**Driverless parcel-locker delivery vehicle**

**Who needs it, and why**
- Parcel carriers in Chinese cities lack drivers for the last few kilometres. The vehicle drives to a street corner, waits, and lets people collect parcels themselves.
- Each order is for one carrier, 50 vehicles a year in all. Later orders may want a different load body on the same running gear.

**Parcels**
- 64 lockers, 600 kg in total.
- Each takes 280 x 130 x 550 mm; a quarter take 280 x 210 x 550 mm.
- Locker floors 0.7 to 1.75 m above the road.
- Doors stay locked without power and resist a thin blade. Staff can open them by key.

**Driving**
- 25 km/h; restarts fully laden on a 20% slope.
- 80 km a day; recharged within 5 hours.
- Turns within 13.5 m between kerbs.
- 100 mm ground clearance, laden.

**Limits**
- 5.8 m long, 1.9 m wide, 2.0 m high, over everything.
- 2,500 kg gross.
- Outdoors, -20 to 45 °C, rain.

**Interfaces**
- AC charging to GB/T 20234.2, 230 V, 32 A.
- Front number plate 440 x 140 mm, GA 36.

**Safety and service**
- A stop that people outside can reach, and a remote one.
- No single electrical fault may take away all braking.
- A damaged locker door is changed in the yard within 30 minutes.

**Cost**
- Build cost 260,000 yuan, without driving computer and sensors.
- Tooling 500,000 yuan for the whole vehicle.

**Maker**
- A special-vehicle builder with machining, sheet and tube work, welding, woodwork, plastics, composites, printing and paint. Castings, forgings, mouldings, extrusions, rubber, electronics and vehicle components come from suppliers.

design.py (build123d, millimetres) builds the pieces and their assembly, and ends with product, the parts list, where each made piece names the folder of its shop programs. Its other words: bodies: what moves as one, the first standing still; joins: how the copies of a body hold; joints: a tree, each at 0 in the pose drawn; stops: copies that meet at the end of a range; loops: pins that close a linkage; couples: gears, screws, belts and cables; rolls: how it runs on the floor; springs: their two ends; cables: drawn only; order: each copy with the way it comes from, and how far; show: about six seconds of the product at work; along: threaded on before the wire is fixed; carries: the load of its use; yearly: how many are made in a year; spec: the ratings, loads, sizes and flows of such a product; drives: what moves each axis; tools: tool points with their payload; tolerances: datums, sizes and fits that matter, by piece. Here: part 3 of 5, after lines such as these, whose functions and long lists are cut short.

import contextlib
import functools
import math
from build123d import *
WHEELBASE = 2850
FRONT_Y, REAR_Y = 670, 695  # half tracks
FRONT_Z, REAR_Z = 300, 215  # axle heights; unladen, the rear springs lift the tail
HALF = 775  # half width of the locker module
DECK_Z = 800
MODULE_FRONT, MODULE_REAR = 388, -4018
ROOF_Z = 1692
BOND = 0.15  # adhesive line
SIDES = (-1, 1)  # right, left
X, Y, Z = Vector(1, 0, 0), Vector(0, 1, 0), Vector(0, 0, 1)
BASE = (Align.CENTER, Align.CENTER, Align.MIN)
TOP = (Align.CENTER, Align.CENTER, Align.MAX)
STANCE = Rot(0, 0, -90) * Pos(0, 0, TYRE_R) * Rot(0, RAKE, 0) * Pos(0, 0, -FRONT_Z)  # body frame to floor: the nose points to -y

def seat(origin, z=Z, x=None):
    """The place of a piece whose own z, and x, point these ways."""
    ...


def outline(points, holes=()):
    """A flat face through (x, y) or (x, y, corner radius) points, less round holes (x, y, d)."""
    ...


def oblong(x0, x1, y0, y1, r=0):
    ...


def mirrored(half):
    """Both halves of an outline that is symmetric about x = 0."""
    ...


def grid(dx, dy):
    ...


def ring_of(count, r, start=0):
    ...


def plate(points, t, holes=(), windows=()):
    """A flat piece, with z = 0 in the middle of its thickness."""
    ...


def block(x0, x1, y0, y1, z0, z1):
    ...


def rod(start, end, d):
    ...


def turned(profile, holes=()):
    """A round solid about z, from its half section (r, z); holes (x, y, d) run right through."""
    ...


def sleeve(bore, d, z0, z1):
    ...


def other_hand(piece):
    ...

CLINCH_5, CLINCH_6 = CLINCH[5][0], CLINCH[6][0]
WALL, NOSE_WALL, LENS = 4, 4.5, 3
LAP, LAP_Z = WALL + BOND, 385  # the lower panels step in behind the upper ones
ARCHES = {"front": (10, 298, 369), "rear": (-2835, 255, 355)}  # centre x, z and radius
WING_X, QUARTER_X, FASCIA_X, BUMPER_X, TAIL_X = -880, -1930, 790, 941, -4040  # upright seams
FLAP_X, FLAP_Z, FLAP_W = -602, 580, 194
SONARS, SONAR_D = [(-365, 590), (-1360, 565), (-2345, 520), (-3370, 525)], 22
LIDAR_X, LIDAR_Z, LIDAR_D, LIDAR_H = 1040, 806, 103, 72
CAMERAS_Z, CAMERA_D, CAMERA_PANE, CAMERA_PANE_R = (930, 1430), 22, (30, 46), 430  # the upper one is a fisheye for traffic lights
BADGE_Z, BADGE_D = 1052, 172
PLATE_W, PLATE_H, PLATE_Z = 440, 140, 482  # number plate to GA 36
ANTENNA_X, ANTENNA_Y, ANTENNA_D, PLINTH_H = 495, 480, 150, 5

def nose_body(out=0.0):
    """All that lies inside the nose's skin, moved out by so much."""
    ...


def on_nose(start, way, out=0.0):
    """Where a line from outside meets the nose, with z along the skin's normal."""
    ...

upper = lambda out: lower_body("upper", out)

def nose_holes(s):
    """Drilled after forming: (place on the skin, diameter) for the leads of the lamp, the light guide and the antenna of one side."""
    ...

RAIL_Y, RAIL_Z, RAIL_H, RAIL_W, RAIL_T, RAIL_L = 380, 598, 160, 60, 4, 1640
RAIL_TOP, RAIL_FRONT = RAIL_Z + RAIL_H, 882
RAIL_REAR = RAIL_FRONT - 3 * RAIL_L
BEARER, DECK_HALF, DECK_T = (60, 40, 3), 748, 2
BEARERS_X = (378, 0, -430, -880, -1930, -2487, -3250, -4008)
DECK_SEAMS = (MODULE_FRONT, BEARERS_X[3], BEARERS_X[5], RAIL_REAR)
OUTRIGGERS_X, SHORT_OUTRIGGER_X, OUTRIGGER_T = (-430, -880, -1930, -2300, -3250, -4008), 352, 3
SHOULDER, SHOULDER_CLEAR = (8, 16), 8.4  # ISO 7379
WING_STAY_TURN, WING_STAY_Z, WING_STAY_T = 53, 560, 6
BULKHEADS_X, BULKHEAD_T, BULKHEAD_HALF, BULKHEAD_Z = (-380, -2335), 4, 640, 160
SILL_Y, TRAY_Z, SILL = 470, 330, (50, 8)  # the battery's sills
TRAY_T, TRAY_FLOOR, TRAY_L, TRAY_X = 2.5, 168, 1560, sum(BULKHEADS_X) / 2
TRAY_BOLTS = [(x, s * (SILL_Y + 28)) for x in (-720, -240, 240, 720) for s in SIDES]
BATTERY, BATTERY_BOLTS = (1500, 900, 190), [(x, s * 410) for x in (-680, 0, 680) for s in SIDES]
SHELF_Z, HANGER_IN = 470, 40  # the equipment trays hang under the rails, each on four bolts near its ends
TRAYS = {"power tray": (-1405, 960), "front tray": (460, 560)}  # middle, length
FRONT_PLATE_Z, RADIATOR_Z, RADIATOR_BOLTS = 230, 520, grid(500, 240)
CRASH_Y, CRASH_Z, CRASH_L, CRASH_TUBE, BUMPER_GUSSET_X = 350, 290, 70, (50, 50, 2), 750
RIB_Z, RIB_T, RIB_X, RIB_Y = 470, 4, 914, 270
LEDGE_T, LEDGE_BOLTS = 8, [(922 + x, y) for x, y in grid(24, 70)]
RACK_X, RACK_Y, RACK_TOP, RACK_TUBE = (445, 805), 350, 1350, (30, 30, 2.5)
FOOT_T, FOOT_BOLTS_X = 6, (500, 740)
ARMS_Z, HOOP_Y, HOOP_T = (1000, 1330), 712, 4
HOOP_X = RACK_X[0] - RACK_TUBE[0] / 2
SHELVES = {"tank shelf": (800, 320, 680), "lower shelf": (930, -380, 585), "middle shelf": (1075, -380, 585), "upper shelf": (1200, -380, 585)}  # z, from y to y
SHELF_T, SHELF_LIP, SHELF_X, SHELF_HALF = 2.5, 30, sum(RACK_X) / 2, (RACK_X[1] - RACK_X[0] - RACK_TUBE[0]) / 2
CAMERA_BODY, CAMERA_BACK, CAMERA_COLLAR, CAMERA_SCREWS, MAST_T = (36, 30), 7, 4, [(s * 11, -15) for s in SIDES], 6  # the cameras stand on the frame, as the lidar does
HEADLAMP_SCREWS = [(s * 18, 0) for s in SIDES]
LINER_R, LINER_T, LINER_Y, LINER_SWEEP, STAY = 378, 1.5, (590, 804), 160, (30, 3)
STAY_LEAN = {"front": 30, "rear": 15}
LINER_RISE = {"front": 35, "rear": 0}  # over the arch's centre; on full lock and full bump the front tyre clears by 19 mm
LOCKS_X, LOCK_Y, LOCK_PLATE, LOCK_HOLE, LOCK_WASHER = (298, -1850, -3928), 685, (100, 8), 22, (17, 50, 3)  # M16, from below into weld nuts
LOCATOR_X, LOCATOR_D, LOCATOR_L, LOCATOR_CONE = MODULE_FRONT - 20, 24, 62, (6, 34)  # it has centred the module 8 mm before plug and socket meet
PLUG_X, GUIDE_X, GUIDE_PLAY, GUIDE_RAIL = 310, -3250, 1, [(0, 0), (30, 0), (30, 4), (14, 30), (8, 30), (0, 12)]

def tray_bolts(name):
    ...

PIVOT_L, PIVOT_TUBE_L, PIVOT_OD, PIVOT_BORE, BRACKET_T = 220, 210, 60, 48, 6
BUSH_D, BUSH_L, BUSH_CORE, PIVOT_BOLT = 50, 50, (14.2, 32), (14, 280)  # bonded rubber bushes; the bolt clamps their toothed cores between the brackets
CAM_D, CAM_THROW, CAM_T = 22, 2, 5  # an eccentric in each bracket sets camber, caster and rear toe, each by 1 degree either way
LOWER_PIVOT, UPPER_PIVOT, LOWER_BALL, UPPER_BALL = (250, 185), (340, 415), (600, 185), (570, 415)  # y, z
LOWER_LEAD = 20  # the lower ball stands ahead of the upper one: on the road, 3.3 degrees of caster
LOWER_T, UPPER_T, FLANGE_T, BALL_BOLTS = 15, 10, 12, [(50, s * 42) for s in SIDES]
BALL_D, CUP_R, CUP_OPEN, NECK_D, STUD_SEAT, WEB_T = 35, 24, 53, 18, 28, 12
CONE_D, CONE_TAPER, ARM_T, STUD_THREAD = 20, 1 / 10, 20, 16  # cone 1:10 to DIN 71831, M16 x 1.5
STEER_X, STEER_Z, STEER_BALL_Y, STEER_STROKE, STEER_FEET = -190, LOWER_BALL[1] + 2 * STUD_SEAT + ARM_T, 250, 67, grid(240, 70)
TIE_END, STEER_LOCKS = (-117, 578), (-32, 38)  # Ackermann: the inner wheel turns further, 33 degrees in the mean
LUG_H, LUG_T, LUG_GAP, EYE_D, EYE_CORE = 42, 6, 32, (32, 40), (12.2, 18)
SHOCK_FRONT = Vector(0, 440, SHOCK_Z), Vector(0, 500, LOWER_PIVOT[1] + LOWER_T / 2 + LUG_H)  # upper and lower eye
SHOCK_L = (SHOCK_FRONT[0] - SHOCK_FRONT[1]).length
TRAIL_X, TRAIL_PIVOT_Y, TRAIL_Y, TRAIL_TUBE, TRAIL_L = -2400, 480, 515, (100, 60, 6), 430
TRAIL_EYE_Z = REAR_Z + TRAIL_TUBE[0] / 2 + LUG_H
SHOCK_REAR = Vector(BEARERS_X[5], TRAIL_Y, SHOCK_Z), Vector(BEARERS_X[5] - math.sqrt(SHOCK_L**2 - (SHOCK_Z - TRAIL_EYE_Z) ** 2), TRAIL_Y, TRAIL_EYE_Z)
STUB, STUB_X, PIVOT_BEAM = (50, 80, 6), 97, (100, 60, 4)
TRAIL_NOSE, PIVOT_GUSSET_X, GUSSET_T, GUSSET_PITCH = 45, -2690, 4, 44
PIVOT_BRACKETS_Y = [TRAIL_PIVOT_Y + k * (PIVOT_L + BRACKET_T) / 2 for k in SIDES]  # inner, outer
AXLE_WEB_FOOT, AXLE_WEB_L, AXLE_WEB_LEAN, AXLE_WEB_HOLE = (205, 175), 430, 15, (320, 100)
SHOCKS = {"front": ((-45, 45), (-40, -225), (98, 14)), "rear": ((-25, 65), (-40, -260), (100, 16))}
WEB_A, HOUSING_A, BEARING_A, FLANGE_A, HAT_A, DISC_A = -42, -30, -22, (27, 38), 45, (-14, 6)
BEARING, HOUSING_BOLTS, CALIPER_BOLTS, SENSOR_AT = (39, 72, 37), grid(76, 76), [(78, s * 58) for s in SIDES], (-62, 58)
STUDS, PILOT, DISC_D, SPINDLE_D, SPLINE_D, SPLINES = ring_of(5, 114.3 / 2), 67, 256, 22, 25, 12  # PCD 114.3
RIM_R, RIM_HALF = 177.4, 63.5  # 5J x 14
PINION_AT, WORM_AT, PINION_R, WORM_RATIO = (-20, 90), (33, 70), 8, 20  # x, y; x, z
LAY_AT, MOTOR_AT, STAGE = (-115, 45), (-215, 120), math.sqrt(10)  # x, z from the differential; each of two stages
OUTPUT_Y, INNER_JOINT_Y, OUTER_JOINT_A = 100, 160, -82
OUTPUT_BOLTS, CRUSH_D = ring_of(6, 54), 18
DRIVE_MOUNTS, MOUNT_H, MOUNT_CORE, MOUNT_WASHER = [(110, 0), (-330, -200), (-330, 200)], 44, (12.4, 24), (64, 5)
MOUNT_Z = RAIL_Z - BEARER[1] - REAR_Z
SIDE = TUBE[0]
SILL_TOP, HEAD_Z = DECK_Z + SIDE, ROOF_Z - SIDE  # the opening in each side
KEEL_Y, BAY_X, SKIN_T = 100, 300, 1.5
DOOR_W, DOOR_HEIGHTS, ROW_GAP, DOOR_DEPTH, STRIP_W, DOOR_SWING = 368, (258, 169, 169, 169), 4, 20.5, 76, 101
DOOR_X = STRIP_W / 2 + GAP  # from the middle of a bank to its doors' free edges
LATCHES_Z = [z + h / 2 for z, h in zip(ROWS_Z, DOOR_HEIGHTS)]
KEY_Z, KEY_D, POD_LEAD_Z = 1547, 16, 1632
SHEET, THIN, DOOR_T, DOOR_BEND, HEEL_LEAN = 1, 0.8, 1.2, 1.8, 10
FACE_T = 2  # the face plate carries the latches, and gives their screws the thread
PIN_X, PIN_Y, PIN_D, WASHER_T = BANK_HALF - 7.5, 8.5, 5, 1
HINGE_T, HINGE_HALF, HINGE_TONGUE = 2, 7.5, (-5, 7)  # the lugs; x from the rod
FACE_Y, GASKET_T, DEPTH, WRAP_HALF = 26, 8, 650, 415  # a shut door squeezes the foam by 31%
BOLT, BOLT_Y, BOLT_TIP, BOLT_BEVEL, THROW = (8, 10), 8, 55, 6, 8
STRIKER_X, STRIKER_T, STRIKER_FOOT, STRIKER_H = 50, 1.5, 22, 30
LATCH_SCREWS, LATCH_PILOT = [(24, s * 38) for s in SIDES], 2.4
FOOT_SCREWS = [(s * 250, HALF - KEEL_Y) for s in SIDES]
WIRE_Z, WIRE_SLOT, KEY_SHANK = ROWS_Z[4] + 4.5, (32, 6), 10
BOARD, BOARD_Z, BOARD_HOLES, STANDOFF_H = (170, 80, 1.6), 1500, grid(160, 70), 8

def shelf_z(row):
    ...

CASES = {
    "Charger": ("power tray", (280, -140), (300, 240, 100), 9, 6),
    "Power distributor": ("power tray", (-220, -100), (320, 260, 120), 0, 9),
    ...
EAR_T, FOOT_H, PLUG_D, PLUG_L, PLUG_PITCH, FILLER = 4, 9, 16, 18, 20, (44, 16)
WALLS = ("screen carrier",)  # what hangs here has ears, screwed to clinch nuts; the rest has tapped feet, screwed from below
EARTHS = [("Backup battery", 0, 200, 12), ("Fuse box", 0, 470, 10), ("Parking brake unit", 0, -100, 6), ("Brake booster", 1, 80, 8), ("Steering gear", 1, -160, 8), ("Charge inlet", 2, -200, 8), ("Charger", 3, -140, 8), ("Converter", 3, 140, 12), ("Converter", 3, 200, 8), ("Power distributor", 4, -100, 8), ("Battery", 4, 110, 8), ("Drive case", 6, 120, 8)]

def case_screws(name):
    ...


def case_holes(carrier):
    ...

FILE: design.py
# ---------------------------------------------------------------- fittings of the body
COVER_A, COVER_R, COVER_H, COVER_T, FACETS = RIM_HALF + 12, 198, 62.5, 3, 5
COVER_SLOPE, RAMP = 27, 18  # of its cone, and of the edges of its facets
COVER_RING, COVER_STEP, HUB_CAP = 181, 1.5, (48, 2.5)
POD_AT, POD_YAW, POD_H, POD_CAP, POD_TOP, POD_FOOT = (372, 790, 1608), 20, 111, 28, (150, 95), (62, 46)
POD_WINDOW_T, POD_LID_T = 2, 3
POD_LEAN = math.degrees(math.atan2((POD_TOP[1] - POD_FOOT[1]) / 2, POD_H - POD_CAP))
FLAP_PIN, BOWL_DEPTH, INLET_SCREWS = (FLAP_W / 2 - 26, 6.5), 62, grid(56, 56)
MAGNET_X, MAGNET_Z, FLAP_REST_X = 5, -80, -78  # 28 N on the flap's short end opens it
HOOP_SCREWS, RIB_SCREWS = [(s * HOOP_Y, z) for z in ARMS_Z for s in SIDES], [(RIB_X, s * RIB_Y) for s in SIDES]
LIDAR_PINS, HOLDER_T = [(0, s * 44.5) for s in SIDES], 5
LEDGE_HOLES, LEDGE_SINK = [(0, 0, 6.4), *[(x - LIDAR_X, y, 6.6) for x, y in LEDGE_BOLTS], *[(*p, 4) for p in LIDAR_PINS]], 13.4


def cover_cone(r):
    return 14 + (COVER_R - 10 - r) * math.tan(math.radians(COVER_SLOPE))


def cover_body(out=0.0):
    """All that lies under a wheel cover's skin, moved out by so much: a cone with a raised rim, a hub with its cap, and five sunk facets."""
    line = [Vector(*p) for p in [(COVER_R + 14, -20), (COVER_R - 10, 14), (COVER_RING, cover_cone(COVER_RING)), *[(r, cover_cone(r) - COVER_STEP) for r in (COVER_RING - 4, 92)], (80, COVER_H + 1), (72, COVER_H + 4), (HUB_CAP[0] + 5, COVER_H + 4), *[(r, COVER_H + 4 + HUB_CAP[1]) for r in (HUB_CAP[0], 0)]]]
    normals = [-Z.cross((b - a).normalized()) for a, b in zip(line, line[1:])]
    line = [p + (a + b) * (out / (1 + a.dot(b))) for p, a, b in zip(line, [normals[0], *normals], [*normals, normals[-1]])]
    with BuildPart() as part:
        add(turned([(0, line[0].Y), *[(p.X, p.Y) for p in line]]))
        for k in range(FACETS):
            floor = Rot(0, 0, 360 * k / FACETS) * Pos(134, 0, cover_cone(134) - COVER_STEP) * Rot(0, COVER_SLOPE, 0) * Pos(0, 0, out - 3.5)
            grow = lambda h: h / math.tan(math.radians(RAMP)) - out * math.tan(math.radians(RAMP / 2))
            rings = [floor * Wire.make_polygon([(-28 - g, -16 - 0.84 * g, h), (28 + g, -27 - 1.2 * g, h), (28 + g, 27 + 1.2 * g, h), (-28 - g, 16 + 0.84 * g, h)]) for h, g in ((0, grow(0)), (4.5, grow(4.5)))]
            add(Solid.make_loft(rings, ruled=True), mode=Mode.SUBTRACT)
    return part.part


def make_wheel_cover():
    with BuildPart() as part:
        add(cover_body())
        add(cover_body(-COVER_T), mode=Mode.SUBTRACT)
        split(bisect_by=Plane.XY)
    return part.part


def make_trim_ring():
    under = lambda r: cover_cone(r) - (COVER_T + BOND) / math.cos(math.radians(COVER_SLOPE))
    return turned([(RIM_R - 3, -26), (RIM_R - 3, 8), (185, 8), (185, under(185)), (COVER_RING - 1, under(COVER_RING - 1)), (172, under(COVER_RING - 1)), (172, -26)])


def pod_place():
    """On the right; y points into the module."""
    x, y, z = POD_AT
    return Pos(x, -y, z) * Rot(0, 0, POD_YAW)


def make_right_pod():
    own = pod_place().inverse()
    corner = lambda grow: own * block(0, MODULE_FRONT + 2 * BOND + SKIN_T + grow, -HALF - BOND - grow, 0, 0, ROOF_Z + 2 * BOND + SKIN_T + grow)

    def body(wall):
        rings = [(POD_FOOT, 8, 0), (POD_TOP, 22, POD_H - POD_CAP), (POD_TOP, 22, POD_H)]
        return Solid.make_loft([Pos(0, 0, z + wall * (z == 0)) * outline(oblong(wall - w / 2, w / 2 - wall, wall - d / 2, d / 2 - wall, r - wall)).outer_wire() for (w, d), r, z in rings], ruled=True)

    with BuildPart() as part:
        add(body(0) - corner(0))
        add(body(3) - corner(3), mode=Mode.SUBTRACT)
        with Locations(pod_window_place()):
            Cylinder(CAMERA_D / 2, 10, mode=Mode.SUBTRACT)
        add(own * rod((MODULE_FRONT - SIDE / 2, -HALF, POD_LEAD_Z), (MODULE_FRONT - SIDE / 2, -HALF - 5, POD_LEAD_Z), 10), mode=Mode.SUBTRACT)
    return part.part


def make_left_pod():
    return other_hand(make_right_pod())


def pod_window_place():
    return Pos(0, -POD_FOOT[1] / 2, 0) * Rot(90 + POD_LEAN, 0, 0) * Pos(0, 60, 0)


def make_pod_window():
    return plate(mirrored([(23, -52, 3), (54, 24, 3)]), POD_WINDOW_T)


def make_pod_lid():
    return plate(oblong(-POD_TOP[0] / 2, POD_TOP[0] / 2, -POD_TOP[1] / 2, POD_TOP[1] / 2, 22), POD_LID_T)


def make_pod_camera():
    return turned([(0, 0), (CAMERA_D / 2 - 0.1, 0), (CAMERA_D / 2 - 0.1, -14), (0, -14)])


def make_camera():
    """z = 0 on its face; it is screwed on by the side toward -x."""
    side, length = CAMERA_BODY
    with BuildPart() as part:
        extrude(outline(oblong(-side / 2, side / 2, -side / 2, side / 2, 3)), amount=-length)
        add(turned([(0, 0), (side / 2 - 1, 0), (side / 2 - 1, CAMERA_COLLAR), (8, CAMERA_COLLAR), (8, 7), (5, 8.5), (0, 9)]))
        for y, z in CAMERA_SCREWS:
            add(rod((-side / 2, y, z), (8 - side / 2, y, z), 4), mode=Mode.SUBTRACT)
    return part.part


def make_camera_seal():
    """The nose squeezes it by 25 to 34%, and is free to move on it."""
    return sleeve(CAMERA_D + 2, CAMERA_BODY[0] - 2, CAMERA_COLLAR, CAMERA_BACK + 1)


def make_camera_pane():
    """Bent to the nose's brow."""
    w, h = (size / 2 for size in CAMERA_PANE)
    with BuildPart() as part:
        extrude(outline(oblong(-w, w, -h, h, w - 0.5)), amount=2 * POD_WINDOW_T, both=True)
        with Locations((0, 0, -CAMERA_PANE_R)):
            Cylinder(CAMERA_PANE_R + POD_WINDOW_T, 4 * w, rotation=(0, 90, 0), mode=Mode.INTERSECT)
            Cylinder(CAMERA_PANE_R, 4 * w, rotation=(0, 90, 0), mode=Mode.SUBTRACT)
    return part.part


def make_sonar():
    return turned([(0, 1.5), (10, 1.5), (10, 0.8), (11.5, 0.8), (11.5, 2.5), (16, 2.5), (19, 0), (SONAR_D / 2 - 0.1, 0), (SONAR_D / 2 - 0.1, -22), (0, -22)])


def make_headlamp():
    """z = 0 on its back; it shines along z."""
    fins = [p for z in range(10, 38, 7) for p in ((27, z), (20, z), (20, z + 3), (27, z + 3))]
    with BuildPart() as part:
        add(turned([(0, 0), (27, 0), *fins, (27, 48), (17, 56), (17, 66), (10, 69), (0, 70)]))
        with Locations(*HEADLAMP_SCREWS):
            Cylinder(2.5, 9, align=BASE, mode=Mode.SUBTRACT)
    return part.part


def make_panel_screw(shoulder):
    """M6, with a flange for a clamped bracket or a shoulder for a sliding one."""
    (d, length), thread_ = SHOULDER, 11
    with BuildPart() as part:
        if shoulder:
            add(turned([(0, 5.5), (6.5, 5.5), (6.5, 0), (d / 2, 0), (d / 2, -length), (3, -length), (3, -length - thread_), (0, -length - thread_)]))
        else:
            add(turned([(0, 5.5), (5, 5.5), (5, 1.2), (7.5, 1.2), (7.5, 0), (3, 0), (3, -12), (0, -12)]))
        with BuildSketch(Plane.XY.offset(5.5)):
            RegularPolygon(2, 6, major_radius=False)
        extrude(amount=-3.3, mode=Mode.SUBTRACT)
    return part.part


def make_button_screw():
    with BuildPart() as part:
        add(turned([(0, 2.75), (1.9, 2.75), (4.3, 1.1), (4.75, 0.4), (4.75, 0), (2.5, 0), (2.5, -8), (0, -8)]))
        with BuildSketch(Plane.XY.offset(2.75)):
            RegularPolygon(1.5, 6, major_radius=False)
        extrude(amount=-1.6, mode=Mode.SUBTRACT)
    return part.part


def make_right_plinth():
    """Levels an antenna's seat on the roof."""
    with BuildPart() as part:
        add(turned(oblong(5, ANTENNA_D / 2, -14, PLINTH_H)))
        add(nose_holes(-1)[2][0].inverse() * nose_body(BOND), mode=Mode.SUBTRACT)
    return part.part


def make_left_plinth():
    return other_hand(make_right_plinth())


def make_antenna():
    return turned([(0, 0), (ANTENNA_D / 2, 0), (ANTENNA_D / 2, 10, 6), (52, 31, 50), (0, 36)])


def badge_place():
    return on_nose((2000, 0, BADGE_Z), -X)


def make_badge():
    r = BADGE_D / 2
    with BuildPart() as part:
        add(turned([(0, -5), (r, -5), (r, 3), (r - 4, 7), (r - 11, 7), (r - 15, 3), (0, 6)]))
        add(badge_place().inverse() * nose_body(BOND), mode=Mode.SUBTRACT)
    return part.part


def make_plate_holder():
    return plate(oblong(-PLATE_W / 2 - 8, PLATE_W / 2 + 8, -PLATE_H / 2 - 8, PLATE_H / 2 + 8, 8), HOLDER_T)


def make_number_plate():
    return plate(oblong(-PLATE_W / 2, PLATE_W / 2, -PLATE_H / 2, PLATE_H / 2, 5), SKIN_T)


def make_lidar_ledge():
    """z = 0 on its top, under the lidar's axis."""
    r, back = LIDAR_D / 2, RAIL_FRONT + 12 - LIDAR_X
    with BuildPart() as part:
        with BuildSketch():
            Circle(r)
            Rectangle(-back, LIDAR_D, align=(Align.MAX, Align.CENTER))
        extrude(amount=-LEDGE_T)
        for x, y, d in LEDGE_HOLES:
            with Locations((x, y)):
                Cylinder(d / 2, 2 * LEDGE_T, mode=Mode.SUBTRACT)
        add(turned([(0, LEDGE_SINK / 2 - LEDGE_T), (LEDGE_SINK / 2, -LEDGE_T), (0, -LEDGE_T)]), mode=Mode.SUBTRACT)
    return part.part


def make_lidar():
    r = LIDAR_D / 2
    with BuildPart() as part:
        add(turned([(0, 10), (3, 10), (3, 0), (r, 0), (r, 18), (r - 3, 18), (r - 3, 56), (r, 56), (r, LIDAR_H, 3), (0, LIDAR_H)]))
        with Locations(*LIDAR_PINS):
            Cylinder(2.1, 6, align=BASE, mode=Mode.SUBTRACT)
    return part.part


def make_lidar_window():
    return sleeve(LIDAR_D - 6, LIDAR_D - 0.6, 18, 56)


def make_dowel(d, length):
    return turned([(0, 0), (d / 2 - 0.3, 0), (d / 2, 0.3), (d / 2, length - 0.3), (d / 2 - 0.3, length), (0, length)])


def make_countersunk_screw():
    with BuildPart() as part:
        add(turned([(0, 0), (6.7, 0), (3, -3.7), (3, -16), (0, -16)]))
        with BuildSketch():
            RegularPolygon(2, 6, major_radius=False)
        extrude(amount=-2.5, mode=Mode.SUBTRACT)
    return part.part


def make_nose_hoop():
    """Bonded into the nose's open end; drawn in y and z."""
    own = across_x(HOOP_X + HOOP_T).inverse()
    with BuildPart() as part:
        extrude(own * section(nose_body(-NOSE_WALL - BOND), Plane.YZ.offset(HOOP_X + HOOP_T)).face(), amount=HOOP_T, dir=-Z)
        extrude(outline(mirrored([(900, 400), (900, 900), (690, 900), (680, 1600, 190)])), amount=-HOOP_T, dir=Z, mode=Mode.SUBTRACT)
        with Locations(*HOOP_SCREWS):
            Cylinder(CLINCH_6 / 2, 20, mode=Mode.SUBTRACT)
    return part.part


def make_fascia_rib():
    with BuildPart() as part:
        extrude(Pos(0, 0, -RIB_Z) * section(upper(-LAP), Plane.XY.offset(RIB_Z)).face(), amount=RIB_T, dir=Z)
        edge = [(-5000, 900), (FASCIA_X + 6, 900), (FASCIA_X + 6, 660), (RIB_X - 18, 540, 100), (RIB_X - 18, 220, 20), (985, 170, 40)]
        extrude(outline(edge + [(x, -y, *r) for x, y, *r in edge[::-1]]), amount=RIB_T, mode=Mode.SUBTRACT)
        with Locations(*RIB_SCREWS):
            Cylinder(CLINCH_6 / 2, 20, mode=Mode.SUBTRACT)
    return part.part


def flap_square(half, y, r):
    """y runs inward from the wing's face."""
    return Plane.XZ.offset(-y) * outline(oblong(-half, half, -half, half, r))


def make_charge_flap():
    x, y = FLAP_PIN
    with BuildPart() as part:
        extrude(flap_square(FLAP_W / 2 - 2, 0, 24), amount=3, dir=Y)
        extrude(outline([(x - 8, 3), (x + 3.3, 3), (x + 3.3, y + 3.3, 3.2), (x - 3.3, y + 3.3, 3.2)], [(x, y, 3.3)]), amount=17.7, both=True)
        add(rod((MAGNET_X, 3, MAGNET_Z), (MAGNET_X, 7, MAGNET_Z), 10))
        add(rod((MAGNET_X, 4, MAGNET_Z), (MAGNET_X, 7, MAGNET_Z), 6.2), mode=Mode.SUBTRACT)
    return part.part


def make_charge_bowl():
    """The rib that carries the flap's pin is also its stop."""
    (x, y), half = FLAP_PIN, FLAP_W / 2
    with BuildPart() as part:
        extrude(Plane.XZ.offset(-LAP) * outline(oblong(-half - 2.5, half + 2.5, -half - 18, half + 18, 12)), amount=3, dir=Y)
        extrude(flap_square(half + 2.5, LAP, 28.5), amount=BOWL_DEPTH + 4 - LAP, dir=Y)
        extrude(flap_square(half, 0, 26), amount=BOWL_DEPTH, dir=Y, mode=Mode.SUBTRACT)
        add(block(x - 1.8, x + 1.8, 0, y + 1.8, half - 1, half + 20), mode=Mode.SUBTRACT)  # the pin's way in
        add(block(x - 3.2, x + 3.5, 12, BOWL_DEPTH, -25, 25))
        for z in (-25, 18):
            extrude(Plane.XY.offset(z) * outline([(x - 3.2, 12), (x - 3.2, y - 3.2, 3.1), (x + 3.2, y - 3.2, 3.1), (x + 3.2, 12)], [(x, y, 3.1)]), amount=7)
        for u, v, tip in ((MAGNET_X, MAGNET_Z, 7), (FLAP_REST_X, 0, 3.5)):
            add(rod((u, tip, v), (u, BOWL_DEPTH, v), 10))
        for u, v in INLET_SCREWS:
            add(rod((u, BOWL_DEPTH, v), (u, BOWL_DEPTH + 14, v), 11))
        for u, v, y0, y1, d in [(MAGNET_X, MAGNET_Z, 7, 10, 6.2), (0, 0, 0, 99, 51), *[(*p, 0, 99, 3.8) for p in INLET_SCREWS]]:
            add(rod((u, y0, v), (u, y1, v), d), mode=Mode.SUBTRACT)
    return part.part


def make_charge_inlet():
    """GB/T 20234.2"""
    with BuildPart() as part:
        extrude(outline(oblong(-36, 36, -36, 36, 6), [(*p, 5.3) for p in INLET_SCREWS]), amount=4)
        add(turned([(0, -40), (25, -40), (25, 4), (30, 4), (30, 42), (26.5, 42), (26.5, 12), (22, 12), (22, 38), (0, 38)]))
        with Locations(*[(*p, 38) for p in [(0, 0), *ring_of(6, 15)]]):
            Cylinder(4, 44, mode=Mode.SUBTRACT)
    return part.part


def make_magnet():
    return turned(oblong(0, 3, 0, 3))


def make_stop_switch():
    return turned([(0, -45), (10, -45), (10, -16), (11, -16), (11, 0), (20, 0), (20, 2), (14, 2), (14, 12), (6.05, 12), (6.05, -6), (8.05, -6), (8.05, -14), (0, -14)])


def make_ring_nut():
    with BuildPart() as part:
        with BuildSketch():
            RegularPolygon(13.5, 6, major_radius=False)
            Circle(11, mode=Mode.SUBTRACT)
        extrude(amount=6)
    return part.part


def make_stop_button():
    return turned([(0, -10), (8, -10), (8, -6), (6, -6), (6, 17), (20, 17), (20, 26, 5), (0, 29)])


def make_tail_lamp():
    with BuildPart() as part:
        extrude(Plane.XY.offset(BOND) * outline(oblong(-110, 110, -35, 35, 14)), amount=16)
        fillet(part.edges().group_by(Axis.Z)[-1], 5)
        with Locations((0, 0, 1)):
            Cylinder(14.8, 20, align=TOP)
    return part.part


# ---------------------------------------------------------------- the plan: where each copy goes, and in which order
PLACES, BODIES, JOINS, ORDER, USED = {}, {"chassis": []}, [], [], {}
JOINTS, LOOPS, COUPLES, SPRINGS, STOPS, DRIVES = [], [], [], [], [], []
BENCH = [(ORDER, "chassis")]  # the steps being written, and what their pieces move with
HANDS = {-1: "right", 1: "left"}


def count(key):
    """How often this has been asked for before."""
    USED[key] = USED.get(key, -1) + 1
    return USED[key]


def point(p):
    return [round(c, 3) for c in (STANCE * Pos(Vector(p))).position]


def heading(v):
    return [round(c, 6) for c in (STANCE * Pos(Vector(v))).position - STANCE.position]


def way_in(way):
    return {"path": [heading(move) for move in way]} if isinstance(way, list) else {"from": heading(way.normalized()), "travel": round(way.length)}


def nearest(piece, place):
    far = [(other.position - place.position).length for other in PLACES[piece]]
    return [f"{piece}-{k + 1}" for k, d in enumerate(far) if d < min(far) + 0.5]


def fit(piece, places, way=60, body=None, **joins):
    """Enters copies of a piece. way: where they come from (a number: along their own z; None: with the next piece).
    joins: kind = the copies, or the pieces whose nearest copy, they are joined to."""
    steps, names = BENCH[-1][0], []
    for place in places if isinstance(places, list) else [places]:
        name = f"{piece}-{len(PLACES.get(piece, [])) + 1}"
        for kind, others in joins.items():
            for other in [others] if isinstance(others, str) else others:
                JOINS.extend([name, mate, kind] for mate in (nearest(other, place) if other in PLACES else [other]))
        PLACES.setdefault(piece, []).append(place)
        BODIES.setdefault(body or BENCH[-1][1], []).append(name)
        step = {} if way is None else way_in(Plane(place).z_dir * way if isinstance(way, (int, float)) else way)
        if steps and (list(steps[-1]) == ["put"] or names and not joins.get("weld") and {**steps[-1], "put": 0} == {"put": 0, **step}):
            steps[-1].update(step, put=steps[-1]["put"] + [name])
        else:
            steps.append({"put": [name], **step})
        names.append(name)
    return names if isinstance(places, list) else names[0]


@contextlib.contextmanager
def aside(name, way, body=None):
    """What is fitted inside is built on the bench, and then goes in as one."""
    BENCH.append(([], body or BENCH[-1][1]))
    yield
    ORDER.append({"group": name, "steps": BENCH.pop()[0]})
    BENCH[-1][0].append({"put": ["@" + name], **way_in(way)})


def fit_nutted(piece, place, way, d, nuts, **joins):
    """A sheet with its self-clinching nuts, which are pressed in on the bench."""
    with aside(f"{piece.lower()} {count(piece) + 1}", way):
        sheet = fit(piece, place, **joins)
        fit(f"Clinch nut M{d}", nuts, 20, press=sheet)
    return sheet


def case_nuts(carrier, place, t):
    return pattern(place, [hole[:2] for hole in case_holes(carrier)], -t, True)


def joint(name, kind, on, at, axis, span=None, moves=None, **words):
    JOINTS.append({"name": name, "type": kind, "on": on, "moves": moves or name, "at": point(at), "axis": heading(Vector(axis).normalized()), **({"range": span} if span else {}), **words})


def loop(a, b, at, axis=None):
    LOOPS.append({"between": [a, b], "at": point(at), **({"axis": heading(axis)} if axis else {"type": "ball"})})


def pattern(place, points, z=0, down=False):
    return [place * Pos(x, y, z) * Rot(180 * down, 0, 0) for x, y in points]


def across_x(x, z=0):
    """A flat piece drawn in y and z."""
    return seat((x, 0, z), X, Y)


def along_x(y):
    """A flat piece drawn in x and z."""
    return seat((0, y, 0), -Y, X)


def axle_web_place(s):
    return Pos(0, s * AXLE_WEB_FOOT[0], AXLE_WEB_FOOT[1]) * Rot(90 - s * AXLE_WEB_LEAN, 0, 0)

def lay_frame():
    # Brackets and lugs are welded on jig bars 0.5 longer than the cores that they take, and the bolts draw them in; drawn closed
    middle = RAIL_Z + RAIL_H / 2
    rails = lambda x, sides=SIDES: [f"Front rail-{1 + (s > 0)}" if x > RAIL_FRONT - RAIL_L else f"Rail-{1 + (s > 0) + 2 * (x < RAIL_FRONT - 2 * RAIL_L)}" for s in sides]
    for k in range(3):
        for s in SIDES:
            seam = RAIL_FRONT - k * RAIL_L
            ahead = rails(seam + 1, [s]) if k else []
            section = fit("Rail" if k else "Front rail", seat((seam - RAIL_L / 2, s * RAIL_Y, middle), Z * s, X), Z * 300, weld=ahead)
            if k:
                fit("Doubler", along_x(s * (RAIL_Y - 1.5 * RAIL_T)) * Pos(seam, middle), Y * -s * 100, weld=[section, *ahead])
    for x, y in tray_bolts("front tray") + tray_bolts("power tray"):
        fit("Weld nut", Pos(x, y, RAIL_Z + RAIL_T), [Z * 20, Y * -y / 3], weld=rails(x, [math.copysign(1, y)]))
    bearer = lambda x: f"Bearer-{1 + min(range(len(BEARERS_X)), key=lambda k: abs(BEARERS_X[k] - x))}"
    for x in BEARERS_X:
        fit("Bearer", seat((x, 0, RAIL_TOP + BEARER[1] / 2), Y, X), Z * 100, weld=rails(x))
    fit("Locating pin", Pos(LOCATOR_X, 0, DECK_Z - DECK_T), weld=bearer(LOCATOR_X))
    for _, k, y, _ in EARTHS:
        fit("Earth stud", seat((BEARERS_X[k], y, RAIL_TOP), -Z), weld=f"Bearer-{k + 1}")
    front, rear = (seat((x - s * BULKHEAD_T, 0, 0), X * s, Y * s) for x, s in zip(BULKHEADS_X, SIDES))
    fit("Bulkhead", front, Z * -500, weld=rails(BULKHEADS_X[0]))
    fit("Bulkhead", rear, Z * -500, weld=rails(BULKHEADS_X[1]))
    fit("Pivot beam", seat((BULKHEADS_X[1] + PIVOT_BEAM[1] / 2, 0, BULKHEAD_Z + BULKHEAD_T + PIVOT_BEAM[0] / 2), Y, Z), X * 100, weld="Bulkhead-2")
    tie = fit("Damper tie", seat((SHOCK_REAR[0].X, 0, RAIL_Z - BEARER[1] / 2), Y, X), Z * -200, weld=rails(SHOCK_REAR[0].X))
    for s in SIDES:
        fit("Battery sill", seat((sum(BULKHEADS_X) / 2, s * SILL_Y, TRAY_Z), X * s, Y * s), Y * s * 400, weld=["Bulkhead-1", "Bulkhead-2"])
        fit("Pivot gusset", along_x(s * PIVOT_BRACKETS_Y[0]), Z * -500, weld=["Bulkhead-2", tie, *rails(BULKHEADS_X[1], [s]), *rails(PIVOT_GUSSET_X, [s])])
        fit("Pivot bracket", along_x(s * PIVOT_BRACKETS_Y[1]), Z * -500, weld="Bulkhead-2")
    for s in SIDES:
        for x in (SHORT_OUTRIGGER_X, *OUTRIGGERS_X):
            fit("Outrigger" if x < 0 else "Short outrigger", seat((x, 0, 0), X * s, Y * s), Y * s * 500, weld=rails(x, [s]) + [bearer(x)] * (x > 0 or x in BEARERS_X))
        fit("Rear stay", along_x(s * (RAIL_Y - RAIL_T - OUTRIGGER_T / 2)), X * -300, weld=rails(RAIL_REAR, [s]))
        for x in LOCKS_X:
            fit("Lock plate", Pos(x, s * LOCK_Y, DECK_Z - DECK_T - LOCK_PLATE[1] / 2), Z * 60, weld=bearer(x))
        for arch, (x, z, _) in ARCHES.items():
            for lean in (math.radians(k * STAY_LEAN[arch]) for k in SIDES):
                out, along = Vector(math.sin(lean), 0, math.cos(lean)), Vector(math.cos(lean), 0, -math.sin(lean))
                fit("Liner stay", seat(Vector(x, s * (RAIL_Y + DECK_HALF) / 2, z + LINER_RISE[arch]) + out * (LINER_R + LINER_T + BOND) - along * STAY[0] / 2, -Y, along), Y * s * 450, weld=rails(x, [s]))
        for eye, normal in ((SHOCK_FRONT[0], X), (SHOCK_REAR[0], Y)):
            lugs = fit("Damper lug", [seat(Vector(eye.X, s * eye.Y, eye.Z) + normal * k * (LUG_GAP + LUG_T) / 2, normal, normal.cross(Z)) for k in SIDES], Z * -200, weld=bearer(eye.X))
        fit("Damper gusset", [seat((eye.X + k * GUSSET_PITCH / 2, 0, 0), X * s, Y * s) for k in SIDES], Z * -200, weld=[bearer(eye.X), lugs[s < 0], *rails(eye.X, [s])])
    walls = fit("Axle bulkhead", [across_x(s * (PIVOT_L + BRACKET_T) / 2) for s in SIDES], Z * -500, weld=rails(0))
    fit("Axle web", [axle_web_place(s) for s in SIDES], Z * -500, weld=walls)
    for x, _ in DRIVE_MOUNTS[:2]:
        with aside(f"drive beam {count('drive beam') + 1}", Z * -200):
            beam = fit("Drive beam", seat((x - WHEELBASE, 0, RAIL_Z - BEARER[1] / 2), Y, X), weld=rails(x - WHEELBASE))
            fit("Crush tube", pattern(Pos(-WHEELBASE, 0), [p for p in DRIVE_MOUNTS if p[0] == x], RAIL_Z - BEARER[1]), weld=beam)
    face = RAIL_FRONT + RAIL_T
    nuts = pattern(across_x(face, RADIATOR_Z), RADIATOR_BOLTS) + pattern(Pos(), LEDGE_BOLTS, LIDAR_Z - LEDGE_T - RAIL_T, True)
    front = fit_nutted("Front plate", across_x(RAIL_FRONT), X * 100, 6, nuts, weld=rails(RAIL_FRONT))
    for s in SIDES:
        gusset = fit("Bumper gusset", along_x(s * CRASH_Y), Z * -400, weld=[front, *rails(RAIL_FRONT, [s])])
        fit("Wing stay", seat((0, 0, WING_STAY_Z), Z * s, X), Y * s * 100, weld=gusset)
    fit("Crash box", [across_x(face + CRASH_L / 2, CRASH_Z) * Pos(s * CRASH_Y, 0) for s in SIDES], weld="Front plate")
    fit("Bumper beam", seat((face + CRASH_L + BEARER[1] / 2, 0, CRASH_Z), Y, Z), X * 100, weld="Crash box")
    fit("Rib stay", [seat((face, s * RIB_Y, RIB_Z), Y, X) for s in SIDES], X * 100, weld="Front plate")


def lay_pivot(place):
    """Tube and bushes of a suspension arm; the arm is welded on between these two calls."""
    tube = fit("Pivot tube", place, 300)
    yield tube
    for turn in (0, 180):
        end = place * Rot(turn, 0, 0) * Pos(0, 0, PIVOT_TUBE_L / 2)
        fit("Bush core", end, None, "chassis")
        fit("Pivot bush", end, 130, press=tube)
    yield


def bolt_pivot(at, axis):
    """The bolt comes from the axis' side. It is tightened with the vehicle on its wheels."""
    cams = [seat(at + axis * k * (PIVOT_L / 2 + BRACKET_T), axis * k, Z) for k in (1, -1)]
    fit("Pivot cam", cams, 20)
    fit("Pivot bolt", cams[0] * Pos(0, 0, CAM_T), PIVOT_BOLT[1] + 10)
    fit("Nut M14", cams[1] * Pos(0, 0, CAM_T), 45)


def fit_stud(piece, boot, place, body):
    fit(piece, place, None, body)
    fit(boot, place, None, body)


def lay_hub(name, hub, carrier, wheel):
    """The cartridge and its bolts."""
    out = Plane(hub).z_dir
    with aside(name + " cartridge", out * 120, carrier):
        housing = fit("Hub housing", hub)
        fit("Inner race", hub, None, wheel)
        fit("Outer race", hub, press=housing)
        fit("Circlip", hub)
        with aside(name + " hub", out * 100, wheel):
            fit("Wheel stud", pattern(hub, STUDS, FLANGE_A[0]), -60, press=fit("Hub", hub, press="Inner race"))
    fit("Bolt M12x25, thread lock", pattern(hub, HOUSING_BOLTS, WEB_A, True))


def lay_brake(hub, carrier, wheel, caliper):
    fit("Axle nut", hub * Pos(0, 0, FLANGE_A[1]), body=wheel)
    fit("Brake disc", hub, 120, wheel)
    fit(caliper, hub, Plane(hub).x_dir * 120, carrier)
    fit("Bolt M12x25, thread lock", pattern(hub, CALIPER_BOLTS, WEB_A, True), body=carrier)
    fit("Speed sensor", pattern(hub, [(SENSOR_AT[0], SENSOR_AT[1] * Plane(hub).y_dir.Z)], WEB_A, True), body=carrier)


def bolt_eye(eye, s, axis, body):
    eye = Vector(eye.X, s * eye.Y, eye.Z)
    fit("Bolt M12x65", seat(eye + axis * (LUG_GAP / 2 + LUG_T), axis), 90, body)
    fit("Nut M12", seat(eye - axis * (LUG_GAP / 2 + LUG_T), -axis), 40, body)


def damper_pieces(end):
    return [(f"{end} {piece}" if end == "rear" else piece).capitalize() for piece in ("road spring", "damper rod", "damper body")]


def lay_damper(end, eyes, s, axis, arm, way):
    (stroke, seats, _), (top, foot) = SHOCKS[end], (Vector(eye.X, s * eye.Y, eye.Z) for eye in eyes)
    place, rod_, body = seat(top, top - foot, axis), f"{end} {HANDS[s]} damper rod", f"{end} {HANDS[s]} damper"
    with aside(body, way):
        spring, piston, tube = (fit(piece, place, step, on) for piece, step, on in zip(damper_pieces(end), (None, None, 60), (rod_, rod_, body)))
        for eye, held, on, copy in ((top, "chassis", rod_, piston), (foot, arm, body, tube)):
            fit("Damper sleeve", seat(eye, axis), None, held)
            fit("Damper bush", seat(eye, axis), 60, on, press=copy)
    bolt_eye(eyes[0], s, axis, "chassis")
    joint(rod_, "hinge", "chassis", top, axis, [-6, 6])
    joint(body, "slide", rod_, foot, top - foot, list(stroke))
    STOPS.extend({"joint": body, "at": at, "between": [tube, piston]} for at in stroke)
    SPRINGS.append({"copy": spring, **{tip: [on, point((place * Pos(0, 0, z)).position)] for tip, on, z in zip(("from", "to"), (rod_, body), seats)}})
    loop(body, arm, foot, axis)


def hub_place(end, s):
    return seat((0, s * FRONT_Y, FRONT_Z), Y * s, X) if end == "front" else seat((-WHEELBASE, s * REAR_Y, REAR_Z), Y * s, -X)


def lay_swing(end, arm, pivot, axis, eyes):
    """An arm that carries a damper swings between the damper's stops; it only droops when the wheel is unloaded."""
    a, b = ((eye - pivot).cross(axis).length for eye in eyes)
    angle = lambda length: math.degrees(math.acos((a * a + b * b - length**2) / (2 * a * b)))
    span = [round(angle(SHOCK_L) - angle(SHOCK_L - way), 2) for way in SHOCKS[end][0]]
    joint(arm, "hinge", "chassis", pivot, axis, span, holds_by="load")
    STOPS.extend({"joint": arm, "at": at, "between": [f"{piece}-{len(PLACES[piece])}" for piece in damper_pieces(end)[:0:-1]]} for at in span)


def lay_front_corner(s):
    name, out, at = "front " + HANDS[s], Y * s, lambda y, z, x=0: Vector(x, s * y, z)
    lower_arm, upper_arm, knuckle, wheel = (f"{name} {link}" for link in ("lower arm", "upper arm", "knuckle", "wheel"))
    low, high, hub = seat(at(*LOWER_BALL, LOWER_LEAD), Z, -out), seat(at(*UPPER_BALL), -Z, -out), hub_place("front", s)
    for arm, pivot, piece, rise in ((upper_arm, UPPER_PIVOT, "Upper wishbone", (LOWER_T - UPPER_T) / 2), (lower_arm, LOWER_PIVOT, "Lower wishbone", 0)):
        if arm == lower_arm:
            lay_damper("front", SHOCK_FRONT, s, X, arm, out * 400)
        with aside(arm, out * 500 if arm == upper_arm else Z * -200, arm):
            steps = lay_pivot(seat(at(*pivot), X))
            leaf = fit(piece, seat(at(*pivot) + Z * rise, Z * -s, out), out * 60, weld=next(steps))
            if arm == lower_arm:
                fit("Damper lug", [seat(at(SHOCK_FRONT[1].Y, SHOCK_FRONT[1].Z, k * (LUG_GAP + LUG_T) / 2), X, Y) for k in SIDES], Z * 60, weld=leaf)
                fit_stud("Ball stud", "Joint boot", low, knuckle)
                fit("Ball joint", low, -100)
                fit("Bolt M12x25, thread lock", pattern(low, BALL_BOLTS, -LOWER_T / 2 - FLANGE_T, True))
            next(steps)
        bolt_pivot(at(*pivot), X)
    joint(upper_arm, "hinge", "chassis", at(*UPPER_PIVOT), X * s, [-17, 17])
    lay_swing("front", lower_arm, at(*LOWER_PIVOT), X * s, [at(eye.Y, eye.Z) for eye in SHOCK_FRONT])
    bolt_eye(SHOCK_FRONT[1], s, X, lower_arm)
    with aside(knuckle, [Z * 45, out * 400], knuckle):
        web = fit("Hub carrier", hub * Pos(0, 0, WEB_A + WEB_T / 2))
        fit(HANDS[s].title() + " steering arm", seat((0, 0, LOWER_BALL[1] + STUD_SEAT + ARM_T / 2), Z * s, X), out * -60, weld=web)
        fit("Upper lug", seat((0, 0, UPPER_BALL[1] - STUD_SEAT - ARM_T / 2), Z, X * s), out * -60, weld=web)
        lay_hub(name, hub, knuckle, wheel)
        fit("Spindle", hub, -150, wheel)
        lay_brake(hub, knuckle, wheel, "Front caliper")
    fit_stud("Ball stud", "Joint boot", high, knuckle)
    fit("Ball joint", high, [Z * 45, out * 40, Z * 60, out * 250], upper_arm)
    fit("Bolt M12x25, thread lock", pattern(high, BALL_BOLTS, -LOWER_T / 2 - FLANGE_T, True), 40, upper_arm)
    for place in (low, high):
        fit("Stud nut", place * Pos(0, 0, STUD_SEAT + ARM_T), [Plane(place).z_dir * 25, X * -220, out * 400], knuckle)
    kingpin = high.position - low.position
    joint(name + " steering", "ball", lower_arm, low.position, kingpin, {"tilt": [-12, 12], "lean": [-12, 12], "turn": sorted(s * a for a in STEER_LOCKS)}, knuckle)
    joint(wheel, "hinge", knuckle, hub.position, Y)
    loop(upper_arm, knuckle, at(*UPPER_BALL))


def lay_steering():
    rack, (px, py), (wx, wz) = Pos(STEER_X, 0, STEER_Z), PINION_AT, WORM_AT
    bar, pinion = fit("Rack bar", rack, None, "steering rack"), fit("Steering pinion", rack * Pos(px, py, 0), None, "steering pinion")
    stator, rotor = (fit(piece, rack * seat((wx, 0, wz), Y), None, body) for piece, body in (("Steering stator", "chassis"), ("Steering rotor", "steering motor")))
    ends = [seat((TIE_END[0], s * TIE_END[1], STEER_Z), -Z) for s in SIDES]
    for s, end in zip(SIDES, ends):
        tie, knuckle, inner = HANDS[s] + " tie rod", f"front {HANDS[s]} knuckle", Vector(STEER_X, s * STEER_BALL_Y, STEER_Z)
        fit("Tie rod", seat(inner, end.position - inner, -Z), None, tie)
        fit_stud("Tie rod stud", "Tie rod boot", end, knuckle)
        joint(tie, "ball", "steering rack", inner, end.position - inner, {"tilt": [-12, 12], "lean": [-12, 12], "turn": [-5, 5]})
        loop(tie, knuckle, end.position)
    fit("Rack housing", rack, [Z * 45, X * -70, Z * -400])
    fit("Bolt M10x25, thread lock", [seat((-PIVOT_L / 2, y, STEER_Z + z), X) for y, z in STEER_FEET])
    for s, end in zip(SIDES, ends):
        fit("Stud nut", end * Pos(0, 0, STUD_SEAT + ARM_T), body=f"front {HANDS[s]} knuckle")
    joint("steering rack", "slide", "chassis", rack.position, Y, [-STEER_STROKE, STEER_STROKE])
    joint("steering pinion", "hinge", "chassis", rack.position + Vector(px, py, 0), Z)
    joint("steering motor", "hinge", "chassis", rack.position + Vector(wx, 0, wz), Y)
    COUPLES.append({"follows": "steering pinion", "drive": "steering rack", "ratio": math.degrees(1 / PINION_R), "between": [pinion, bar], "unit": True})
    COUPLES.append({"follows": "steering motor", "drive": "steering pinion", "ratio": WORM_RATIO, "between": [rotor, pinion], "unit": True})
    DRIVES.append({"joint": "steering rack", "by": [stator, rotor], "rated": 4000, "peak": 8000, "speed": 60})


def lay_rear_corner(s):
    name, out, hub = "rear " + HANDS[s], Y * s, hub_place("rear", s)
    arm, wheel, pivot = name + " arm", name + " wheel", seat((TRAIL_X, s * TRAIL_PIVOT_Y, REAR_Z), Y)
    lay_damper("rear", SHOCK_REAR, s, out, arm, Z * -600)
    with aside(arm, Z * -300, arm):
        beam = fit("Trailing arm", seat((TRAIL_X + TRAIL_NOSE - TRAIL_L / 2, s * TRAIL_Y, REAR_Z), X, Z))
        fit("Arm cap", seat((TRAIL_X + TRAIL_NOSE - TRAIL_L - TRAIL_TUBE[2] / 2, s * TRAIL_Y, REAR_Z), -X, Z), weld=beam)
        steps = lay_pivot(pivot)
        JOINS.append([next(steps), beam, "weld"])
        fit("Damper lug", [along_x(s * TRAIL_Y + k * (LUG_GAP + LUG_T) / 2) * Pos(SHOCK_REAR[1].X, TRAIL_EYE_Z) for k in SIDES], Z * 60, weld=beam)
        stub = fit("Arm stub", seat((STUB_X - WHEELBASE, s * (TRAIL_Y + TRAIL_TUBE[1] / 2 + REAR_Y + WEB_A) / 2, REAR_Z), out, X), weld=beam)
        fit("Hub carrier", hub * Pos(0, 0, WEB_A + WEB_T / 2), weld=stub)
        next(steps)
        lay_hub(name, hub, arm, wheel)
    bolt_pivot(pivot.position, out)
    bolt_eye(SHOCK_REAR[1], s, -out, arm)
    inner, outer = seat((-WHEELBASE, s * INNER_JOINT_Y, REAR_Z), out, X), hub * Pos(0, 0, OUTER_JOINT_A) * Rot(180, 0, 0)
    output, cage, tube, bar, far_cage = (f"{HANDS[s]} {link}" for link in ("output", "inner cage", "half-shaft", "shaft bar", "outer cage"))
    for piece, place, body in (("Inner joint", inner, output), ("Joint cage", inner, cage), ("Shaft sleeve", inner, tube), ("Shaft bar", outer, bar), ("Joint cage", outer, far_cage)):
        fit(piece, place, None, body)
    fit("Outer joint", hub, [out * -130, Z * -300], wheel)
    lay_brake(hub, arm, wheel, "Rear caliper")
    lay_swing("rear", arm, pivot.position, Y, SHOCK_REAR)
    joint(wheel, "hinge", arm, hub.position, Y)
    joint(output, "hinge", "chassis", inner.position, Y)
    joint(cage, "hinge", output, inner.position, X, [-13, 13])
    joint(tube, "hinge", cage, inner.position, Z, [-13, 13])
    joint(bar, "slide", tube, outer.position, out, [-12, 12])
    joint(far_cage, "hinge", bar, outer.position, Z, [-13, 13])
    for k in SIDES:
        loop(far_cage, wheel, outer.position + X * k * 34)  # the two trunnions


def lay_drive():
    centre = Pos(-WHEELBASE, 0, REAR_Z)
    shaft = lambda at: centre * seat((at[0], 0, at[1]), Y)
    gears = {}
    for piece, body, at in (("Differential", "rear axle", (0, 0)), ("Layshaft", "layshaft", LAY_AT), ("Traction rotor", "traction motor", MOTOR_AT)):
        gears[body] = fit(piece, shaft(at), None, body)
        joint(body, "hinge", "chassis", shaft(at).position, Y)
    stator, outputs = fit("Traction stator", shaft(MOTOR_AT), None), [fit("Drive output", centre * seat((0, 0, 0), Y * s, X), None, HANDS[s] + " output") for s in SIDES]
    mounts = pattern(centre, DRIVE_MOUNTS, MOUNT_Z)
    fit("Drive mount", mounts, None)
    fit("Mount core", mounts, None)
    fit("Drive case", centre, Z * -500)
    fit("Bolt M12x110", [place * Pos(0, 0, BEARER[1]) for place in mounts], 120)
    for x, y in DRIVE_MOUNTS:
        fit("Mount washer", pattern(centre, [(x, y)], MOUNT_Z - MOUNT_H, True), [Z * -60, X * math.copysign(250, x), Z * -450])
    fit("Nut M12", pattern(centre, DRIVE_MOUNTS, MOUNT_Z - MOUNT_H - MOUNT_WASHER[1], True))
    for s in SIDES:
        for x, y in sorted(OUTPUT_BOLTS, key=lambda at: s * at[1]):  # from the top down
            fit("Cap screw M10x20, thread lock", centre * seat((0, 0, 0), Y * s, X) * Pos(x, y, OUTPUT_Y + 8), [Y * s * 25, X * (math.copysign(60, x) - x), Z * -400], HANDS[s] + " output")
    # 75 N m lasting and 180 at peak, through 10:1 at 95%. The brake is the rear calipers' parking motors, at the wheels
    DRIVES.append({"joint": "rear axle", "by": [stator, gears["traction motor"]], "rated": 700, "peak": 1700, "speed": 1590, "brake": True})
    gears.update({"right output": outputs[0], "left output": outputs[1]})
    for follows, drive, ratio in (("right output", "rear axle", 1), ("left output", "rear axle", 1), ("layshaft", "rear axle", -STAGE), ("traction motor", "layshaft", -STAGE)):
        COUPLES.append({"follows": follows, "drive": drive, "ratio": ratio, "between": [gears[follows], gears[drive]], "unit": True})


CARRIERS = {
    **{name: Pos(middle, 0, SHELF_Z) for name, (middle, _) in TRAYS.items()},
    **{name: seat((SHELF_X, 0, z), Z, -X) for name, (z, *_) in SHELVES.items()},
}


def lay_cases(carrier, place, way):
    for name, (on, at, *_) in sorted(CASES.items(), key=lambda case: -case[1][1][1]):  # the farthest first
        if on == carrier:
            fit(name, place * Pos(*at), way)
            if carrier in WALLS:
                fit("Cap screw M5x10, thread lock", pattern(place * Pos(*at), case_screws(name), EAR_T), way)
            else:
                fit("Cap screw M5x10, thread lock", pattern(place * Pos(*at), case_screws(name), -(TRAY_T if carrier in TRAYS else SHELF_T), True), 40 if carrier in TRAYS else 20)


def lay_power():
    for name in TRAYS:  # each is let down whole for service, the power tray after the battery
        with aside(name, Z * -500):
            fit(name.capitalize(), CARRIERS[name])
            lay_cases(name, CARRIERS[name], Z * 200)
        fit("Bolt M10x20, thread lock", pattern(Pos(), tray_bolts(name), RAIL_Z - TRAY_T, True), 150)
    cooler = seat((RAIL_FRONT, 0, RADIATOR_Z), -X, Y)
    fan = fit("Fan", cooler, None, "fan")
    DRIVES.append({"joint": "fan", "by": [fit("Radiator", cooler, Z * 500), fan], "rated": 0.3, "peak": 0.5, "speed": 15000})
    joint("fan", "hinge", "chassis", cooler.position, X)
    fit("Cap screw M6x12, thread lock", pattern(cooler, RADIATOR_BOLTS, EAR_T), 20)
    tray = Pos(TRAY_X, 0, TRAY_FLOOR)
    with aside("battery", Z * -300):
        fit("Battery tray", tray)
        fit("Battery", tray, 250)
        fit("Bolt M10x20, thread lock", pattern(tray, BATTERY_BOLTS, -TRAY_T, True))
    fit("Bolt M8x12, thread lock", pattern(tray, TRAY_BOLTS, TRAY_Z - TRAY_FLOOR - TRAY_T, True), 200)
    with aside("nose rack", Z * 100):
        for s in SIDES:
            foot = fit("Rack foot", Pos(0, s * RACK_Y, RAIL_TOP + FOOT_T / 2))
            fit("Rack post", [Pos(x, s * RACK_Y, (RACK_TOP + RAIL_TOP + FOOT_T) / 2) for x in RACK_X], weld=foot)
        shelves = [fit(level.capitalize(), CARRIERS[level], Y * 800, weld=[f"Rack post-{k}" for k in (1, 2, 3, 4)[2 * (y0 > 0) :]]) for level, (_, y0, _) in SHELVES.items()]
        fit("Camera mast", along_x(-(CAMERA_BODY[0] + MAST_T) / 2), X * 60, weld=shelves[1:])
        fit("Rack arm", [seat((HOOP_X - RACK_TUBE[0] / 2, 0, z), -Y, Z) for z in ARMS_Z], X * -60, weld=["Rack post-1", "Rack post-3"])
    feet = [(x, s * RACK_Y) for x in FOOT_BOLTS_X for s in SIDES]
    fit("Bolt M10x25, thread lock", pattern(Pos(), feet, RAIL_TOP + FOOT_T))
    for x, y in feet:
        fit("Nut M10", seat((x, y, RAIL_TOP - RAIL_T), -Z), [Z * -30, Y * -y / 3, Z * 110, X * 600])
    for level in reversed(SHELVES):
        lay_cases(level, CARRIERS[level], Y * 700)
    for k, piece in enumerate(("Front deck", "Middle deck", "Rear deck")):
        fit(piece, Pos(0, 0, DECK_Z - DECK_T / 2), 100, glue=[f"Bearer-{n + 1}" for n, x in enumerate(BEARERS_X) if DECK_SEAMS[k + 1] <= x <= DECK_SEAMS[k]])
    fit("Guide rail", [seat((GUIDE_X, s * (KEEL_Y + SIDE / 2 + GUIDE_PLAY), DECK_Z), X * s, Y * s) for s in SIDES], Z * 60, glue="Rear deck")
    fit("Module socket", Pos(PLUG_X, 0, DECK_Z))
    fit("Tapping screw 4.8x13", pattern(Pos(PLUG_X, 0, DECK_Z), [(0, s * 34) for s in SIDES], 3))


def side_place(x, s):
    """y runs inward from the module's side."""
    return seat((x, s * HALF, 0), Z, X * -s)


def lay_bank(x, s, number):
    """To change a door, the four on its rod are opened, the plug in the roof is pulled, and the rod is pushed up from inside a door."""
    bank, out, name = side_place(x, s), Y * s, f"{HANDS[s]} bank {number}"
    wall = lambda y: bank * seat((0, y, 0), -Y, X)  # drawn in x and z, facing out
    back = bank * seat((0, DEPTH, BOARD_Z), Y, -X)
    with aside(name, out * 750):
        wrap = fit("Wrap", bank)
        fit("Standoff", pattern(back, BOARD_HOLES, -SHEET), -20, press=wrap)
        partition = fit("Partition", bank * across_x(0), out * 700, weld=wrap)
        shelves = fit("Shelf", [bank * Pos(0, 0, shelf_z(k)) for k in range(5)], out * 700, weld=[wrap, partition])  # spot welds at the flanges, tacks along the edges
        face = fit_nutted("Face plate", wall(FACE_Y + FACE_T / 2), out * 60, 6, pattern(wall(FACE_Y + FACE_T), [(0, KEY_Z)], 0, True), weld=[wrap, *shelves])
        # Each lug is welded along the wrap's side wall too; only its seam on the face plate is listed
        lugs = fit("Hinge lug", [bank * Pos(0, 0, shelf_z(row) - HINGE_T / 2) * Rot(0, 90 - 90 * k, 0) * Pos(PIN_X, PIN_Y) for row in range(5) for k in SIDES], out * 40, weld=face)
        for place, sheet in ((wall(FACE_Y) * Pos(0, WIRE_Z), face), (back * Pos(0, WIRE_Z - BOARD_Z), wrap)):
            fit("Wire grommet", place, 30, press=sheet)
        fit("Gasket", [bank * seat((0, FACE_Y - GASKET_T / 2, 0), -Y * k, X * k) for k in (1, -1)], out * 60, glue=face)
        doors = []
        for row, z in enumerate(LATCHES_Z):
            for column, k in zip("AB", (1, -1)):
                place, door_ = bank * Pos(0, 0, z) * Rot(0, 90 - 90 * k, 0), f"{name} door {column}{row + 1}"
                bolt = fit("Latch bolt", place, None, door_.replace("door", "latch"))
                case = fit("Latch", place, out * 60)
                doors.append((door_, place, row, k))
                joint(door_.replace("door", "latch"), "slide", "chassis", (place * Pos(DOOR_X, BOLT_Y, 0)).position, -Plane(place).x_dir, [0, THROW])
                DRIVES.append({"joint": door_.replace("door", "latch"), "by": [case, bolt], "rated": 20, "peak": 30, "speed": 100})
        fit("Tapping screw 2.9x6.5", pattern(wall(FACE_Y - 1.5), [(k * dx, z + dz) for z in LATCHES_Z for k in SIDES for dx, dz in LATCH_SCREWS]))
        fit("Lock strip", bank, out * 60)
        fit("Key lock", wall(0) * Pos(0, KEY_Z))
        for lug, (row, k) in zip(lugs, ((row, k) for row in range(4) for k in SIDES)):  # bonded, so that they stay on the lugs while the doors slide in
            fit("Door washer", bank * Pos(k * PIN_X, PIN_Y, shelf_z(row)), out * 30, glue=lug)
        fit("Lock board", back * Pos(0, 0, STANDOFF_H - SHEET))
        fit("Pan screw M3x6", pattern(back, BOARD_HOLES, STANDOFF_H - SHEET + BOARD[2]))
    fit("Tapping screw 4.8x13", pattern(bank, FOOT_SCREWS, SILL_TOP + SHEET))
    for door_, place, row, k in doors:
        pan = place * Pos(DOOR_X, 0, 0)
        with aside(door_, [Plane(place).x_dir * (BOLT_TIP - STRIKER_X + 0.4), out * 60], door_):
            leaf = fit("Door" if row else "Tall door", pan)
            fit("Striker", pan, out * -40, weld=leaf)
            fit("Ejector spring", pan, out * -40, glue=leaf)
        joint(door_, "hinge", "chassis", (place * Pos(PIN_X, PIN_Y, 0)).position, Z * k, [0, DOOR_SWING], after={door_.replace("door", "latch"): THROW})
    fit("Hinge rod", [bank * Pos(k * PIN_X, PIN_Y, SILL_TOP) for k in SIDES], 870)
